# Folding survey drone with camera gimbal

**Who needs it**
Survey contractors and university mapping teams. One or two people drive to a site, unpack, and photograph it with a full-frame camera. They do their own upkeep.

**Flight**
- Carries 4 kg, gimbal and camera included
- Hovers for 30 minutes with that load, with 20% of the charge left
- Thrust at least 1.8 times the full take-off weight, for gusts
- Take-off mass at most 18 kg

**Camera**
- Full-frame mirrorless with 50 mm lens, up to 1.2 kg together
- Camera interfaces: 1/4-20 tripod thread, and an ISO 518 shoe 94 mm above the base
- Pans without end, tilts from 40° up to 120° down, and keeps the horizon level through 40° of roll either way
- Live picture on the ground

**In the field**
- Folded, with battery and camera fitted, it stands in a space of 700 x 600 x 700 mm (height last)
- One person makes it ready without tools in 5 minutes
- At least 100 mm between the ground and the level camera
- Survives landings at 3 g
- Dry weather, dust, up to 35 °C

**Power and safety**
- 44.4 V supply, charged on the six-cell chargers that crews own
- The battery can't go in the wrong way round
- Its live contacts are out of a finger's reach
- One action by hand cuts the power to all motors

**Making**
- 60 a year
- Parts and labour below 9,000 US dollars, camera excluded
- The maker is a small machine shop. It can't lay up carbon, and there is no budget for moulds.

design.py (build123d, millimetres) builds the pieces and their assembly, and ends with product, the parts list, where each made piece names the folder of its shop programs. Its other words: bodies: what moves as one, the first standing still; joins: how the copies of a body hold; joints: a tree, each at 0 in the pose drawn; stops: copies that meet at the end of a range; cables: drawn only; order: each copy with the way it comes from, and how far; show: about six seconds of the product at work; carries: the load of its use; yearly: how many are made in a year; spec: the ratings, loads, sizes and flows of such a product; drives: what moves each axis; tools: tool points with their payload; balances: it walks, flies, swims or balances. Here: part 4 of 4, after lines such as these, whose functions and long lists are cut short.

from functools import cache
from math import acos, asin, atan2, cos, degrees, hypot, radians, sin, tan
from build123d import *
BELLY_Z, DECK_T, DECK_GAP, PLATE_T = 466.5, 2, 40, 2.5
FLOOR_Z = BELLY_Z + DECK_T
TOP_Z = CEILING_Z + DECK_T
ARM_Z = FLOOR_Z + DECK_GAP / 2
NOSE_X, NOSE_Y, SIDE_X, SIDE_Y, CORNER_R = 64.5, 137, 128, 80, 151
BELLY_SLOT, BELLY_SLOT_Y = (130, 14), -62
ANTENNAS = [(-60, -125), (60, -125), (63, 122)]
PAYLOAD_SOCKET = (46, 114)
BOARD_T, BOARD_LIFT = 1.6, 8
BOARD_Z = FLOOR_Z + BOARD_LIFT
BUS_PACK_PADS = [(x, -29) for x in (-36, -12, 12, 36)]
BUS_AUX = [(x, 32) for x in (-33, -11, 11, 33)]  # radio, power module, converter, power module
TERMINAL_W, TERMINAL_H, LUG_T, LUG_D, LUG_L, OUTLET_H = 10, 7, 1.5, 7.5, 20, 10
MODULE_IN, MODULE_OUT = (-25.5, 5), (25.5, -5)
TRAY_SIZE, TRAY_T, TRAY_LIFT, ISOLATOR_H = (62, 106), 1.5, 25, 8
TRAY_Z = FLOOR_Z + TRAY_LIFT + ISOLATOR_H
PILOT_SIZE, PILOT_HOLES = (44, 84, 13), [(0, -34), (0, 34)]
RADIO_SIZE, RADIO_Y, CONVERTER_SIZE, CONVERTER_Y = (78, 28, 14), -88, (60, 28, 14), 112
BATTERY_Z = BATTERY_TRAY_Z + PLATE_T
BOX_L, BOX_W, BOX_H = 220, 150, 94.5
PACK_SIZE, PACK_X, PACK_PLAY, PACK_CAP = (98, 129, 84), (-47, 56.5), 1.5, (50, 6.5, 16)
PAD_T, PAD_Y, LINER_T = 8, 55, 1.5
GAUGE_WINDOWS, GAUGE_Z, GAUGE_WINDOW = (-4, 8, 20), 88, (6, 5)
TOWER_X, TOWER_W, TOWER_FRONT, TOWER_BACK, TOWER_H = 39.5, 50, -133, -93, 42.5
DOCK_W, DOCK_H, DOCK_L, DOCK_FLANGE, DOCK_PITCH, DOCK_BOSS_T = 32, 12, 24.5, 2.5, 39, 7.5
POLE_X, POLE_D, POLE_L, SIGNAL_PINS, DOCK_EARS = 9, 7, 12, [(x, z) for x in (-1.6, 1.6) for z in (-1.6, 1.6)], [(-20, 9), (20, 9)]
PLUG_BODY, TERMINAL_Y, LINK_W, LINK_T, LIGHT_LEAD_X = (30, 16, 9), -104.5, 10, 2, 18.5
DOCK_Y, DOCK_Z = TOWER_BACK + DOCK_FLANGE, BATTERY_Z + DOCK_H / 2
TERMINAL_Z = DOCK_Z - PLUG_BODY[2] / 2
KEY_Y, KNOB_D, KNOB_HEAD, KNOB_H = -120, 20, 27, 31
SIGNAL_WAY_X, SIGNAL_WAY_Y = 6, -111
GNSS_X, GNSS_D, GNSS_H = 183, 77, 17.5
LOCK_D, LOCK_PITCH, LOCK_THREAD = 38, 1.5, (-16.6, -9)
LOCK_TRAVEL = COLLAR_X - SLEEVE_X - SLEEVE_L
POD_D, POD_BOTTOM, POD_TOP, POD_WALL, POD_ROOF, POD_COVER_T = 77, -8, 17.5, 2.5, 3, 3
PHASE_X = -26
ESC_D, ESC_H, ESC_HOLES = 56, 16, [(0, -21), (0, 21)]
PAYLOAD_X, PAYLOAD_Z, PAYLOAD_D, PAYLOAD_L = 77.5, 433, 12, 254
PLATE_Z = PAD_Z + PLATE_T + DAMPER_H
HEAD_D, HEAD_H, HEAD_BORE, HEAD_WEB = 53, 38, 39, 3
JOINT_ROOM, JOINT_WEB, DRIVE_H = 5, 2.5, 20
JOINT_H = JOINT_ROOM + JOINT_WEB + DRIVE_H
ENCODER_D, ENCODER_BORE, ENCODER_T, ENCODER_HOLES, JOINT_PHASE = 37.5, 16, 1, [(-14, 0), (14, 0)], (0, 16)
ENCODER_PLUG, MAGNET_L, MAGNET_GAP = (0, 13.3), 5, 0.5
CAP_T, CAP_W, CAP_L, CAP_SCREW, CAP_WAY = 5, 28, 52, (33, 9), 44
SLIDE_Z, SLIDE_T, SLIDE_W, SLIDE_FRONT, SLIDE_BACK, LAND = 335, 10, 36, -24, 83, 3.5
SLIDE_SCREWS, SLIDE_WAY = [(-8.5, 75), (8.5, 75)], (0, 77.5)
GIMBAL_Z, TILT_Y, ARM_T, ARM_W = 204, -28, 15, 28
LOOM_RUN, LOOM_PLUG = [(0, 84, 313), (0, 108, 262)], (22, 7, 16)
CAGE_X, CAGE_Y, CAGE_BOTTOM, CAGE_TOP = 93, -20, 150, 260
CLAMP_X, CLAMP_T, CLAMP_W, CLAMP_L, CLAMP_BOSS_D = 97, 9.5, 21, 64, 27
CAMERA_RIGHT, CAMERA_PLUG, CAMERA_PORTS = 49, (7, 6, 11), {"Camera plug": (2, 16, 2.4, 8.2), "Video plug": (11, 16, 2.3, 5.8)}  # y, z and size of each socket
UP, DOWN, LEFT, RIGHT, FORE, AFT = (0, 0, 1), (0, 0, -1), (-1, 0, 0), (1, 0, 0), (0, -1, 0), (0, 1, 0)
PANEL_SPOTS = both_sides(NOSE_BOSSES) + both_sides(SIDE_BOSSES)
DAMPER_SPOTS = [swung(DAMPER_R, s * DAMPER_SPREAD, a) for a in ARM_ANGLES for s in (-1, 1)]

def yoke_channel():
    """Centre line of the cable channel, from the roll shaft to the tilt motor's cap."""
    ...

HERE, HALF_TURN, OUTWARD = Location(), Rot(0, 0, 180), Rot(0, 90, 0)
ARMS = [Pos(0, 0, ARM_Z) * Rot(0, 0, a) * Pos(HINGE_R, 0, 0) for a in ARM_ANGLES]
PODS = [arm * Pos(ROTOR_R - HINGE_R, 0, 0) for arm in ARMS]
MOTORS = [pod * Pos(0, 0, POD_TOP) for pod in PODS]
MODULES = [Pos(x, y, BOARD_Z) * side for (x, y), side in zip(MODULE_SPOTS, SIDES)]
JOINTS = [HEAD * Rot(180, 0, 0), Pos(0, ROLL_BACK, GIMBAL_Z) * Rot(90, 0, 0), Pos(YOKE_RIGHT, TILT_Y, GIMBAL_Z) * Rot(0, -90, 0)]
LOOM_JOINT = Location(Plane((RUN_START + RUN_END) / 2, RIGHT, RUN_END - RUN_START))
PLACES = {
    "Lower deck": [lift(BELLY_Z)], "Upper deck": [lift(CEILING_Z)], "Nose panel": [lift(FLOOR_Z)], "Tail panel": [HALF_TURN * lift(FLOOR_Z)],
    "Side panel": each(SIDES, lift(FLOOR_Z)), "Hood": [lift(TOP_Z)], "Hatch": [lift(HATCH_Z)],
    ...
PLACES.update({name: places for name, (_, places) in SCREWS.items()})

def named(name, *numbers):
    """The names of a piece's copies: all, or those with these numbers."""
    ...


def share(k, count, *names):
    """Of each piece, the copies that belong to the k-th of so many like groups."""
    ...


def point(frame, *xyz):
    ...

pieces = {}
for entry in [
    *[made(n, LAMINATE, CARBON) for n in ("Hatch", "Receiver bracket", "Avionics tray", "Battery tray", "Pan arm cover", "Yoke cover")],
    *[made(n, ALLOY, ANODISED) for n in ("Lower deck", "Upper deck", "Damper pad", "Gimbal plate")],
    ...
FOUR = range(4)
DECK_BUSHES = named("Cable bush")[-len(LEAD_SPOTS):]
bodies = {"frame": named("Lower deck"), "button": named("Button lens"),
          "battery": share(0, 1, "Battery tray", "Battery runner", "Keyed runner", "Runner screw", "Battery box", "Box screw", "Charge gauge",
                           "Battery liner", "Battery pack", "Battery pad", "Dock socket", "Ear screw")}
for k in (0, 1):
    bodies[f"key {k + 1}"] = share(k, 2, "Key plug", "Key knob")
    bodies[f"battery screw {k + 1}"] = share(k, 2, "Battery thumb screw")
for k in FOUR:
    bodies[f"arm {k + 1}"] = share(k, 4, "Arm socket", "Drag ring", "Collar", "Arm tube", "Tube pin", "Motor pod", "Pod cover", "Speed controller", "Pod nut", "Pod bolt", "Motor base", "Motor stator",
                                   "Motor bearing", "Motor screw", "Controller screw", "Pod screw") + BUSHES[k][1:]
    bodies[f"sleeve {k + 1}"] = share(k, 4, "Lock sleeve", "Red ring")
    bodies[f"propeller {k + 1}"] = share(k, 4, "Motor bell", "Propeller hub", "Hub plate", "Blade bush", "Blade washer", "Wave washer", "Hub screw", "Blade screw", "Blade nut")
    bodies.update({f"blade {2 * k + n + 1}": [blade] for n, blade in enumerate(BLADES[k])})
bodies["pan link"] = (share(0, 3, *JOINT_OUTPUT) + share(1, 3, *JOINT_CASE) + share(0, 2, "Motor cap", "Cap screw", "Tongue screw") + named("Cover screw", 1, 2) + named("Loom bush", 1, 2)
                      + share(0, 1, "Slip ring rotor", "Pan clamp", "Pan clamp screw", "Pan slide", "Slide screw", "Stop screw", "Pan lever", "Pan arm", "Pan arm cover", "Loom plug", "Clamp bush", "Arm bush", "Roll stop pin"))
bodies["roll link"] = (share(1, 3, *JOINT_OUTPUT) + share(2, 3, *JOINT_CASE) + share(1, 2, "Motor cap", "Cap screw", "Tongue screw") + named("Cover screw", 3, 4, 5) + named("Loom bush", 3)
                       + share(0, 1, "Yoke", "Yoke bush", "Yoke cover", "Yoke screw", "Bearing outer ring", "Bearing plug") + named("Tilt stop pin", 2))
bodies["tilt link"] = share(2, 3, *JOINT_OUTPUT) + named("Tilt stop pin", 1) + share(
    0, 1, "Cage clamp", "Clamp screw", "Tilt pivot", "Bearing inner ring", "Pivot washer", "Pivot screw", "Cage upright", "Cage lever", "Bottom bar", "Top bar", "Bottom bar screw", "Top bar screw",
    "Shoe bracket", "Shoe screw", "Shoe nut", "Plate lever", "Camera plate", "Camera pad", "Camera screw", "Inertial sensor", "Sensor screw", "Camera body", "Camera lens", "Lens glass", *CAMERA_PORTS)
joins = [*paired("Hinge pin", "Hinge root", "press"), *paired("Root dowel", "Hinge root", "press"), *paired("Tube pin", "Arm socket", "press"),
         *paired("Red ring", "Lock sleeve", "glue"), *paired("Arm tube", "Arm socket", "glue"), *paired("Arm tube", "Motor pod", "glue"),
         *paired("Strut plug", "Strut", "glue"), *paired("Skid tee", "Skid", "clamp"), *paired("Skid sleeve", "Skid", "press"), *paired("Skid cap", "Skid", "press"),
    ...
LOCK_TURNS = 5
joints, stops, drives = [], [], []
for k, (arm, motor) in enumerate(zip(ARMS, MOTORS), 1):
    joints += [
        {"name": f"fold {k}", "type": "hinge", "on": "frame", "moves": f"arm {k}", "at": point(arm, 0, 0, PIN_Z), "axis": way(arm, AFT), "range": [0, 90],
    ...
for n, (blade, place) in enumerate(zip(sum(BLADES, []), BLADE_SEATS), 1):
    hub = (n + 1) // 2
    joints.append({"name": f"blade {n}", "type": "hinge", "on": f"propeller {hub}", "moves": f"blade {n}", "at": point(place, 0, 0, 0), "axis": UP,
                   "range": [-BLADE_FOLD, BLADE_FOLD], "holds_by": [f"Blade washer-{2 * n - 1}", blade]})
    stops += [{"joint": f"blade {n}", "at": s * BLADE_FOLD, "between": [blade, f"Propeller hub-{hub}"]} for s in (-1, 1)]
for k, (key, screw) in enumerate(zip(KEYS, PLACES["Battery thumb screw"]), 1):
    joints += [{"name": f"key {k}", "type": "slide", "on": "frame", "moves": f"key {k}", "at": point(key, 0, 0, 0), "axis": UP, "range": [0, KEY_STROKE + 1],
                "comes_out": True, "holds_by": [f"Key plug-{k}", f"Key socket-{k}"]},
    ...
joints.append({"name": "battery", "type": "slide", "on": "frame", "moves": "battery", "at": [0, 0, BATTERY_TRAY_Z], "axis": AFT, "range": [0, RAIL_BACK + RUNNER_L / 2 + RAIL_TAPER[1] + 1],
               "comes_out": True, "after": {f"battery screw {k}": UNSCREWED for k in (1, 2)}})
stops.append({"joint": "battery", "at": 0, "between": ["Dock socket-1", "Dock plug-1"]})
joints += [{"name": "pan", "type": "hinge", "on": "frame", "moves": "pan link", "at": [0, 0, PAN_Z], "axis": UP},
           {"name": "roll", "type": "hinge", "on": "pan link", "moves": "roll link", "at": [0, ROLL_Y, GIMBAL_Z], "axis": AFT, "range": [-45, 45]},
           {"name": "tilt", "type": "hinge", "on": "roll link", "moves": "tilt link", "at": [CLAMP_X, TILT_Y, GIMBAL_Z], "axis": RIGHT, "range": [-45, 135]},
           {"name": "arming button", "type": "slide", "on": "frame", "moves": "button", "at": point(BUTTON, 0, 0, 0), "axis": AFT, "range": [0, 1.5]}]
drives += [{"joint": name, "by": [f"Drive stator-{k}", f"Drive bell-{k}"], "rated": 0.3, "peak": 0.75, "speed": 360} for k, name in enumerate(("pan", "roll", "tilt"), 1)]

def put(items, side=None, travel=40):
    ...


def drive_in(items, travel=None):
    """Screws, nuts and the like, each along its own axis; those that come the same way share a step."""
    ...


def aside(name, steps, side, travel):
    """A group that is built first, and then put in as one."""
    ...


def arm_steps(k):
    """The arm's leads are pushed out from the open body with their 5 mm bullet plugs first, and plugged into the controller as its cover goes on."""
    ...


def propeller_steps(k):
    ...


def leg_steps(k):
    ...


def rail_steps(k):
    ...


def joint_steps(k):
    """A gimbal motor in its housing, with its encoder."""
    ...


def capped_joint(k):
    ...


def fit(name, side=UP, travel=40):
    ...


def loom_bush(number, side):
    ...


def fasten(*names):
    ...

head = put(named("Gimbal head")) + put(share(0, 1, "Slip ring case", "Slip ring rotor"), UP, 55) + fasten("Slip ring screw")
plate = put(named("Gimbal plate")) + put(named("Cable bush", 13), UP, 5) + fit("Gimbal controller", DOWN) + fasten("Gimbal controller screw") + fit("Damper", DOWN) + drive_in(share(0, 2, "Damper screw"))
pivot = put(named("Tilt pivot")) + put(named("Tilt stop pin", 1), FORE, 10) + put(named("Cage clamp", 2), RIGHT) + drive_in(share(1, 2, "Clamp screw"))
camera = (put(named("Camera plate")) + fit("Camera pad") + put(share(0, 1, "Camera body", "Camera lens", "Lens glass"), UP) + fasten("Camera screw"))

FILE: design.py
pan_arm = (put(named("Pan arm")) + fit("Roll stop pin", FORE, 20) + fit("Arm bush", UP, 20) + loom_bush(2, AFT) + aside("slide", put(named("Pan slide")) + loom_bush(1, DOWN), UP, 10) + fasten("Slide screw")
           + aside("roll joint", capped_joint(1), AFT, 60) + drive_in(share(0, 2, "Tongue screw")))
yoke = put(named("Yoke")) + put(named("Tilt stop pin", 2), LEFT, 20) + fit("Yoke bush", AFT, 15) + loom_bush(3, RIGHT)
tilt_joint = capped_joint(2) + put(named("Cage clamp", 1), LEFT, 20) + drive_in(share(0, 2, "Clamp screw"))
# The looms are threaded with bare crimp contacts as the joints go on, and meet in the plug in the pan arm; then the covers close their ways.
gimbal = (joint_steps(0) + aside("head", head, UP, 20) + aside("plate", plate, UP, 30) + fasten("Head screw") + fit("Pan clamp", DOWN) + fasten("Pan clamp screw") + fit("Clamp bush", DOWN, 20)
          + aside("pan arm", pan_arm, AFT, 60) + fasten("Stop screw", "Pan lever") + aside("yoke", yoke, FORE, 40) + fasten("Yoke screw") + put(share(0, 1, "Bearing outer ring", "Bearing inner ring"), LEFT, 15)
          + aside("pivot", pivot, RIGHT, 20) + fit("Pivot washer", LEFT, 10) + fasten("Pivot screw") + fit("Bearing plug", LEFT, 10)
          + aside("tilt joint", tilt_joint, RIGHT, 60) + drive_in(share(1, 2, "Tongue screw"))
          + fit("Loom plug", RIGHT) + fit("Pan arm cover", RIGHT) + fit("Yoke cover", UP, 10) + fasten("Cover screw")
          + fit("Cage upright", DOWN, 95) + fasten("Cage lever") + aside("bottom bar", put(named("Bottom bar")) + fit("Inertial sensor") + fasten("Sensor screw"), DOWN, 40) + fasten("Bottom bar screw")
          + aside("top bar", put(named("Shoe bracket")) + fit("Shoe nut", FORE, 45) + fit("Top bar", UP, 10) + fasten("Shoe screw"), UP, 20) + fasten("Top bar screw")
          + aside("camera", camera, FORE, 120) + fasten("Plate lever") + put(share(0, 1, *CAMERA_PORTS), RIGHT, 10))
nose = put(named("Nose panel")) + put(share(0, 1, "Button body", "Button lens"), FORE) + fit("Button nut", AFT, 30)
tray = put(named("Avionics tray")) + fit("Autopilot") + drive_in(named("Tray screw", 1, 2))
bus = put(named("Distribution board")) + fit("Arm plug") + fit("Bus terminal")
upper_deck = put(named("Upper deck")) + put(DECK_BUSHES, DOWN, 10)
for k in (0, 1):
    tower = (put(share(k, 2, "Tower")) + put(share(k, 2, "Key socket"), DOWN, 45) + put(share(k, 2, "Light bar"), FORE, 10) + put(share(k, 2, "Dock plug"), AFT, 25)
             + drive_in(share(k, 2, "Dock screw")) + put(share(k, 2, "Key link"), DOWN, 40) + drive_in(share(k, 2, "Link screw")))
    upper_deck += aside(f"tower {k + 1}", tower, UP, 10)
upper_deck += fasten("Tower screw")
hatch = put(named("Hatch")) + fit("Battery rail") + fit("Keyed rail") + fasten("Rail screw")
box = put(named("Battery box")) + put(named("Charge gauge"), RIGHT, 20) + fit("Battery pad", DOWN, BOX_H + 2)
battery = (put(named("Battery tray")) + fit("Battery runner", DOWN) + fit("Keyed runner", DOWN) + fasten("Runner screw") + fit("Battery liner") + fit("Dock socket") + fasten("Ear screw")
           + fit("Battery pack") + aside("box", box, UP, BOX_H + 2) + fasten("Box screw"))
roots = [step for k in FOUR for step in aside(f"root {k + 1}", put(share(k, 4, "Hinge root")) + put(share(k, 4, "Root dowel"), DOWN, 10), UP, 20)]

PAST_THE_DOCKS = [[0, 0, 4], [0, 20, 0], [0, 0, 60]]
under_pads = [{"put": [copy for copy, (_, y) in zip(share(1, 2, "Damper screw"), DAMPER_SPOTS) if y * s > 0], "path": [[0, 0, -32], [0, s * 200, 0]]} for s in (-1, 1)]

# Main leads, arms and gimbal are connected through the upper deck's opening; the autopilot, the hood and the hatch come after them.
order = (put(named("Lower deck")) + roots + drive_in(share(0, 2, "Root screw")) + fit("Leg socket", DOWN) + fit("Leg block") + fasten("Leg screw")
         + aside("nose", nose, UP, 45) + fit("Tail panel", UP, 45) + fit("Side panel", UP, 45) + drive_in(named("Panel screw")[:len(PANEL_SPOTS)])
         + rail_steps(0) + rail_steps(1) + fasten("Hanger screw") + fit("Board post") + drive_in(share(0, 2, "Board screw"))
         + fit("Radio") + fit("Converter") + fit("Tray post") + fasten("Unit screw") + fit("Payload socket") + fasten("Socket screw") + fasten("Antenna socket", "Antenna nut")
         + aside("bus", bus, UP, 40) + fit("Power module") + drive_in(share(1, 2, "Board screw")) + fasten("Isolator")
         + aside("upper deck", upper_deck, UP, 20) + drive_in(share(1, 2, "Root screw") + named("Panel screw")[len(PANEL_SPOTS):]) + fit("Lead lug") + fasten("Terminal screw")
         + [step for k in (0, 1) for step in aside(f"receiver {k + 1}", put(share(k, 2, "Receiver bracket")) + put(share(k, 2, "Satellite receiver"), UP) + drive_in(share(k, 2, "Receiver screw")), UP, 10)]
         + fasten("Bracket screw", "Side screw") + [step for k in FOUR for step in arm_steps(k)] + leg_steps(0) + leg_steps(1)
         + aside("gimbal", gimbal, DOWN, 30) + fit("Damper pad", DOWN, 15) + fasten("Pad screw") + under_pads + fasten("Antenna")
         + aside("tray", tray, UP, 20) + drive_in(named("Tray screw", 3, 4, 5, 6))
         + [{"put": named("Hood"), "path": [[0, 0, 12], [0, 20, 0], [0, 0, 60]]}, {"group": "hatch", "steps": hatch}, {"put": ["@hatch"], "path": PAST_THE_DOCKS}] + fasten("Hood screw")
         + aside("battery", battery, AFT, 220) + fasten("Battery thumb screw") + [step for k in FOUR for step in propeller_steps(k)]
         + [step for k in (0, 1) for step in aside(f"key {k + 1}", put(share(k, 2, "Key knob")) + put(share(k, 2, "Key plug"), DOWN, 15), UP, 15)])


def lane(corners, across, above=0):
    """A way that runs beside the one through these corners, for one cable of a bundle."""
    spots = [Vector(p) for _, p in corners]
    runs = [(b - a).normalized() for a, b in zip(spots, spots[1:])]
    side = runs[0].cross(Vector(UP) if abs(runs[0].Z) < 0.9 else Vector(AFT)).normalized()
    shift, beside = side * across + side.cross(runs[0]) * above, []
    for (body, _), spot, a, b in zip(corners, spots, runs[:1] + runs, runs + runs[-1:]):
        lead = shift.dot(b) / (1 + a.dot(b))
        beside.append((body, tuple(spot + shift - a * lead)))
        shift = shift - (a + b) * lead
    return beside


def cable(d, colour, corners):
    """A cable along straight runs, with bends of a little over three diameters."""
    spots = [Vector(p) for _, p in corners]
    runs = [(b - a).normalized() for a, b in zip(spots, spots[1:])]
    through = [(corners[0][0], spots[0], runs[0])]
    for (body, _), spot, a, b in zip(corners[1:], spots[1:], runs, runs[1:]):
        reach = 3.15 * d * tan(acos(min(a.dot(b), 1)) / 2)
        through += [(body, spot - a * reach, a), (body, spot + b * reach, b)] if reach > 0.2 else [(body, spot, b)]
    through.append((corners[-1][0], spots[-1], runs[-1]))
    kept = [t for t, before in zip(through, [None] + through) if not before or (t[1] - before[1]).dot(before[2]) > 0.05]
    return {"d": d, "finish": colour + " rubber", "through": [[body, [round(v, 2) for v in p], [round(v, 4) for v in a]] for body, p, a in kept]}


def on(body, *points, frame=HERE):
    return [(body, point(frame, *p)) for p in points]


def slack(z):
    """Waves in an arm's tube, which pay out the 25 mm that a lead needs when the arm folds."""
    return [(90 + 19.5 * k, 0, z + rise) for k, rise in enumerate((0, *(-11.5, 3.5) * 4, -11.5, 0))]


# Supply rails
#   44.4 V, 41 A in hover, 120 A peak: two six-cell packs, in series on the distribution board. Each pack's plus goes through its docking socket and plug,
#     a copper link and an anti-spark key, its minus through the dock alone; 8 AWG leads end in ring lugs on the board's M5 terminals.
#     Each pack has a 150 A fuse, and the board's four outlets their own: radio 1 A, power modules 2 A each, converter 5 A.
#     Each pack reports its cells and its temperature by CAN, through the dock's signal contacts, to the autopilot or the charger; the gauge shows the left pack's charge.
#     Pulling either key cuts all drives; the arming button on the nose, or the pilot by radio from outside the discs, tells the autopilot to stop them.
#     Each rotor: XT60 plug, 14 AWG pair with bullet plugs, 60 A speed controller in the pod, three phase leads; its signal lead comes from the autopilot. No encoder, no brake.
#   5 V, 1.5 A, 2 A peak, twice: each power module feeds one input of the autopilot, which passes it to the receivers, the light bars and the button's lamp.
#   24 V, 6 A, limited by the converter: the payload alone, through the belly socket to the gimbal controller. A short there leaves radio and autopilot running.
#     The controller drives the pan motor and reads its encoder directly; the roll and tilt motors (2 A peak, three 30 AWG wires in a 1.3 mm loom) and their encoders,
#     the inertial sensor and the camera (9 V, 2 A and trigger, by USB-C) hang on the slip ring and the plug in the pan arm.
#   Video: a micro-coax HDMI loom runs from the camera beside the others to the slip ring, and a lead from the head through the belly slot to the radio.
BOARD_TOP, PILOT_Z = BOARD_Z + BOARD_T, TRAY_Z + TRAY_T
PLUG_TOP, UNIT_TOP, UNIT_MID = BOARD_TOP + OUTLET_H, FLOOR_Z + RADIO_SIZE[2], FLOOR_Z + RADIO_SIZE[2] / 2
UNDER_TRAY, LEAD_Z = PLUG_TOP + 8, BOARD_TOP + TERMINAL_H + LUG_D / 2 - 0.2
PILOT_X, PILOT_Y = PILOT_SIZE[0] / 2, PILOT_SIZE[1] / 2
BAY_Y, PACK_TOP = DOCK_Y + DOCK_L - 3, BATTERY_Z + LINER_T + PACK_SIZE[2]
cables = []
for s, pack_x, pads in zip((-1, 1), PACK_X, (BUS_PACK_PADS[:2], BUS_PACK_PADS[2:])):
    x, light = s * TOWER_X, s * TOWER_X + LIGHT_LEAD_X
    can, lamp = ((x + SIGNAL_WAY_X + t, SIGNAL_WAY_Y) for t in (-2, 2))
    cables += [cable(d, colour, on("battery", (pack_x + t, BAY_Y, PACK_TOP - PACK_CAP[2]), (pack_x + t, BAY_Y, 585), (x + t, BAY_Y, 560), (x + t, BAY_Y, BATTERY_Z + DOCK_H)))
               for d, colour, t in ((5.5, "black", -POLE_X), (2.5, "grey", 0), (5.5, "red", POLE_X))]
    cables += [cable(5.5, colour, on("frame", (x - POLE_X, y, TERMINAL_Z), (x - POLE_X, y, LEAD_Z), (pad_x, pad_y - LUG_L - 10, LEAD_Z), (pad_x, pad_y - LUG_L, LEAD_Z)))
               for colour, y, (pad_x, pad_y) in zip(("black", "red"), (TERMINAL_Y, KEY_Y), pads)]
    cables += [cable(2, "grey", on("frame", (x, TERMINAL_Y, TERMINAL_Z), (x, TERMINAL_Y, 526), (*can, 515), (*can, 498), (s * 12, -62, 506), (s * 12, -PILOT_Y, 506))),
               cable(3, "black", on("frame", (s * (GNSS_X - GNSS_D / 2), 0, TOP_Z + 7), (s * 60, 0, TOP_Z + 7), (s * 40, 0, PILOT_Z + 9), (s * PILOT_X, 0, PILOT_Z + 9))),
               cable(1.4, "white", on("frame", (light, TOWER_FRONT + 3, TOP_Z + TOWER_H - 4), (light, -121, TOP_Z + TOWER_H - 4), (light, -121, 534), (*lamp, 518), (*lamp, 502),
                                      (lamp[0], -98, 502), (s * 17, -62, 506), (s * 17, -PILOT_Y, 506)))]
GAUGE = point(PLACES["Charge gauge"][0], 4, GAUGE_WINDOWS[1], 0)
cables += [cable(1.4, "grey", on("battery", GAUGE, (-90, *GAUGE[1:]), (-90, -64.5, GAUGE[2]), (-83, -64.5, GAUGE[2]), (-76.6, BAY_Y, GAUGE[2]), (-76.6, BAY_Y, PACK_TOP - 8),
                                 (PACK_X[0] - PACK_CAP[0] / 2, BAY_Y, PACK_TOP - 8)))]
for module, aux in zip(MODULES, BUS_AUX[1::2]):
    feed, out = point(module, *MODULE_IN, 0)[:2], point(module, *MODULE_OUT, 0)[:2]
    cables += [cable(2.5, "red", on("frame", (*aux, PLUG_TOP), (*aux, UNDER_TRAY), (aux[0], 60, UNDER_TRAY), (*feed, UNDER_TRAY), (*feed, PLUG_TOP))),
               cable(2.5, "red", on("frame", (*out, BOARD_TOP + 7), (*out, PILOT_Z + 3), (out[0], PILOT_Y, PILOT_Z + 3)))]
cables += [
    cable(2.5, "red", on("frame", (*BUS_AUX[2], PLUG_TOP), (*BUS_AUX[2], UNDER_TRAY), (15, CONVERTER_Y - 8, UNDER_TRAY), (15, CONVERTER_Y - 8, UNIT_TOP))),
    cable(2.5, "yellow", on("frame", (20, PAYLOAD_SOCKET[1], UNIT_TOP), (20, PAYLOAD_SOCKET[1], 493), (*PAYLOAD_SOCKET, 493), (*PAYLOAD_SOCKET, FLOOR_Z + 4))),
    cable(2.5, "red", on("frame", (*BUS_AUX[0], PLUG_TOP), (*BUS_AUX[0], UNDER_TRAY), (-58, 10, UNDER_TRAY), (-58, RADIO_Y + 6, UNDER_TRAY), (-58, RADIO_Y + 6, UNIT_MID), (-RADIO_SIZE[0] / 2, RADIO_Y + 6, UNIT_MID))),
    cable(2, "grey", on("frame", (5, RADIO_Y + 8, UNIT_TOP), (5, RADIO_Y + 8, 506), (5, -PILOT_Y, 506))),
    cable(2, "grey", on("frame", (0, 24 - NOSE_Y, ARM_Z), (0, -100, ARM_Z), (0, -84, 506), (0, -PILOT_Y, 506))),
    *[cable(1.8, "brown", on("frame", (x / 2, RADIO_Y - RADIO_SIZE[1] / 2, UNIT_MID), (x / 2, -112, UNIT_MID), (0.75 * x, y, 484), (x, y, 484), (x, y, FLOOR_Z + 6))) for x, y in ANTENNAS[:2]],
    cable(1.8, "brown", on("frame", (RADIO_SIZE[0] / 2, RADIO_Y + 6, UNIT_MID), (58, RADIO_Y + 6, UNIT_MID), (58, RADIO_Y + 6, 504), (58, 100, 504), (*ANTENNAS[2], 504), (*ANTENNAS[2], FLOOR_Z + 6))),
    cable(3, "black", on("frame", (*PAYLOAD_SOCKET, BELLY_Z - 7), (*PAYLOAD_SOCKET, 448), (25, 55, 444), (0, 3, 448), (0, 3, PLATE_Z))),
    cable(2.5, "black", on("frame", (-6, -PILOT_Y, 506), (-6, BELLY_SLOT_Y, 506), (-6, BELLY_SLOT_Y, 455), (-2.2, -2, 450), (-2.2, -2, PLATE_Z))),
    cable(3, "black", on("frame", (5, RADIO_Y + RADIO_SIZE[1] / 2, UNIT_MID), (5, BELLY_SLOT_Y, UNIT_MID), (5, BELLY_SLOT_Y, 454), (2.2, -2, 449), (2.2, -2, PLATE_Z))),
]
for k, (arm, pod, plug) in enumerate(zip(ARMS, PODS, PLACES["Arm plug"]), 1):
    sx, sy = (v / abs(v) for v in point(arm, 0, 0, 0)[:2])
    start, body = point(plug, 30, 0, 4.2), f"arm {k}"
    root = on("frame", (sx * 72, sy * 72, ARM_Z + 4)) + on("frame", (-12, 0, 4), frame=arm) + on(body, (14, 0, 4), frame=arm)
    power = on("frame", start, (sx * 88, start[1], start[2]), (sx * 88, sy * 44, ARM_Z + 4)) + root + on(body, *slack(4), frame=arm) + on(body, (3 - ESC_D / 2, 0, 4), frame=pod)
    signal = on("frame", (sx * PILOT_X, sy * 22, PILOT_Z + 2), (sx * 45, sy * 22, PILOT_Z + 2), (sx * 55, sy * 55, ARM_Z + 11), (sx * 72, sy * 72, ARM_Z + 7.4))
    signal += on("frame", (-12, 0, 7.4), frame=arm) + on(body, (14, 0, 7.4), *slack(7.4), frame=arm) + on(body, (-50, 0, 7.4), (3 - ESC_D / 2, 0, 6.9), frame=pod)
    cables += [cable(3.5, "red", lane(power, 1.9)), cable(3.5, "black", lane(power, -1.9)), cable(1.6, "white", signal)]
    cables += [cable(2.6, colour, on(body, (PHASE_X + 1.5, y, POD_BOTTOM + ESC_H), (PHASE_X + 1.5, y, POD_TOP + 8.75), frame=pod)) for y, colour in ((-3, "red"), (0, "yellow"), (3, "black"))]

LOOM, VIDEO, CAP_LANE, WINDING = 1.3, 1.6, -2, JOINT_ROOM + JOINT_WEB + 4
ENCODER_MOUTH = (4.6, -ENCODER_PLUG[1], JOINT_ROOM - ENCODER_T - 1.6)  # the back of the mated plug, which lies along the board's rim
CHANNEL = yoke_channel()
to_plug = (on("pan link", (0, 0, PLATE_Z - HEAD_H + HEAD_WEB - 11), (0, 0, SLIDE_Z + 5.5), (*SLIDE_WAY, SLIDE_Z + 5.5), (*SLIDE_WAY, 319.5), LOOM_RUN[0])
           + on("pan link", (0, 0, -LOOM_PLUG[2] / 2), frame=LOOM_JOINT))
to_roll = (to_plug + on("pan link", (0, 0, LOOM_PLUG[2] / 2), frame=LOOM_JOINT) + on("pan link", LOOM_RUN[1], (0, LOOM_RUN[1][1], GIMBAL_Z + CAP_WAY + 0.6))
           + on("pan link", (0, CAP_WAY + 0.6, CAP_LANE), frame=JOINTS[1]))
to_tilt = (to_roll + on("pan link", (0, 0, CAP_LANE), frame=JOINTS[1]) + on("roll link", (0, 0, JOINT_H - 2), frame=JOINTS[1])
           + on("roll link", (0, CHANNEL[0][1], GIMBAL_Z), *[(x, y, GIMBAL_Z) for x, y in CHANNEL[1:]]) + on("roll link", (0, CAP_WAY, CAP_LANE), frame=JOINTS[2]))
to_cage = to_tilt + on("roll link", (0, 0, CAP_LANE), frame=JOINTS[2]) + on("tilt link", (0, 0, JOINT_H - 8), frame=JOINTS[2])


def loom(d, colour, corners):
    """One loom of the bundle, in two lengths: from the slip ring to the plug in the pan arm, and from there to its end."""
    return [cable(d, colour, corners[:len(to_plug)]), cable(d, colour, corners[len(to_plug):])]


for trunk, body, joint, row in ((to_roll, "pan link", JOINTS[1], 2.15), (to_tilt, "roll link", JOINTS[2], 0.75)):
    trunk = trunk + on(body, (0, 26, CAP_LANE), frame=joint)
    cables += loom(LOOM, "black", lane(trunk, row, 0.7) + on(body, (*JOINT_PHASE, CAP_LANE), (*JOINT_PHASE, WINDING), frame=joint))
    cables += loom(LOOM, "grey", lane(trunk, row, -0.7) + on(body, (2, 16, CAP_LANE), (9, 9, CAP_LANE), (11, -3, CAP_LANE), (11, *ENCODER_MOUTH[1:]), ENCODER_MOUTH, frame=joint))
# From the cage clamp the last three looms pass behind the upright, and lie along the bottom bar.
behind = CAGE_Y + CAMERA_PORTS["Video plug"][0]
sensor = point(PLACES["Inertial sensor"][0], 5, -1.5, 5)
power, video = (point(PLACES[plug][0], CAMERA_PLUG[0] / 2, 0, -CAMERA_PLUG[2] / 2) for plug in CAMERA_PORTS)
KNEE = len(to_tilt) - 3  # along the yoke the video loom moves from beside the others to on top of them
video_lane = lane(to_cage, -2.1, 0)[:KNEE] + [lane(to_cage, -1.9, -1.9)[KNEE]] + lane(to_cage, 0, -2.15)[KNEE + 1:]
for d, trunk, y, z, (x1, y1, z1) in ((LOOM, lane(to_cage, -0.65, 0.7), -1.6, 152.4, sensor), (LOOM, lane(to_cage, -0.65, -0.7), -0.1, 153.9, power), (VIDEO, video_lane, 1.5, 155.5, video)):
    down_the_clamp = [(CLAMP_X - 1, TILT_Y + y, GIMBAL_Z), (CLAMP_X - 1, TILT_Y + y, GIMBAL_Z - 36), (CLAMP_X - 1, behind, z)]
    cables += loom(d, "black", trunk + on("tilt link", *down_the_clamp, (CAGE_X - 10, behind, z), (x1 + 8, y1, z), (x1, y1, z), (x1, y1, z1)))
cables += [cable(2, "black", on("frame", (JOINT_PHASE[0], -JOINT_PHASE[1], PLATE_Z - 9)) + on("frame", (*JOINT_PHASE, WINDING), frame=JOINTS[0])),
           cable(LOOM, "grey", on("frame", (9.2, 12.5, PLATE_Z - 9)) + on("frame", (9.2, -12.5, ENCODER_MOUTH[2]), ENCODER_MOUTH, frame=JOINTS[0])),
           cable(5, "black", on("frame", (0, 0, PLATE_Z - 9), (0, 0, PLATE_Z - HEAD_H + HEAD_WEB + 20)))]


def flying(turns, **gimbal_angles):
    return {**{f"rotor {k + 1}": 360 * turns for k in FOUR}, **gimbal_angles}


def unlocking(travel):
    return {name: value for k in FOUR for name, value in ((f"lock {k + 1}.turn", 360 * LOCK_TURNS), (f"lock {k + 1}.slide", travel))}


product = {
    "name": "Folding survey quadcopter with three-axis camera gimbal",
    "yearly": 60,
    "pieces": pieces, "bodies": bodies, "joins": joins, "joints": joints, "stops": stops, "drives": drives, "cables": cables, "order": order,
    # The rails bear 4 kg in all, of which this gimbal and camera are 2.4; the gimbal, once balanced, bears a camera that is 0.4 kg heavier than this one.
    # With the full 4 kg the aircraft weighs 17.2 kg: it hovers on 1.34 N m a rotor, and has twice its weight in thrust.
    "tools": [{"on": "Payload rail-1", "at": [0, 0, PAYLOAD_Z], "payload_kg": 4}, {"on": "Camera body-1", "at": [0, TILT_Y, GIMBAL_Z], "payload_kg": 0.4}],
    "carries": [{"on": named("Payload rail"), "newtons": 60}],
    "balances": True,
    "show": [{"move": flying(1), "seconds": 0.7},
             {"move": flying(4, pan=60, tilt=35), "seconds": 1.1, "steady": True},
             {"move": flying(7, pan=-60, roll=25, tilt=90), "seconds": 1.2, "steady": True},
             {"move": flying(10, pan=-20, roll=-25, tilt=-20), "seconds": 1.1, "steady": True},
             {"move": flying(12, pan=0, roll=0, tilt=0), "seconds": 0.9},
             {"move": {**unlocking(LOCK_TURNS * LOCK_PITCH), **{f"blade {n + 1}": 88 * (-1) ** n for n in range(8)}}, "seconds": 0.7},
             {"move": unlocking(LOCK_TRAVEL), "seconds": 0.3},
             {"move": {f"fold {k + 1}": 90 for k in FOUR}, "seconds": 1}],
    "spec": {"grams": 15600, "volts": 44.4, "mates": [["Camera screw-1", "1/4-20"]],
             "loads": [{"on": f"Motor pod-{k}", "newtons": 85, "way": UP, "at": point(motor, 0, 0, 0)} for k, motor in enumerate(MOTORS, 1)]},  # full thrust
}
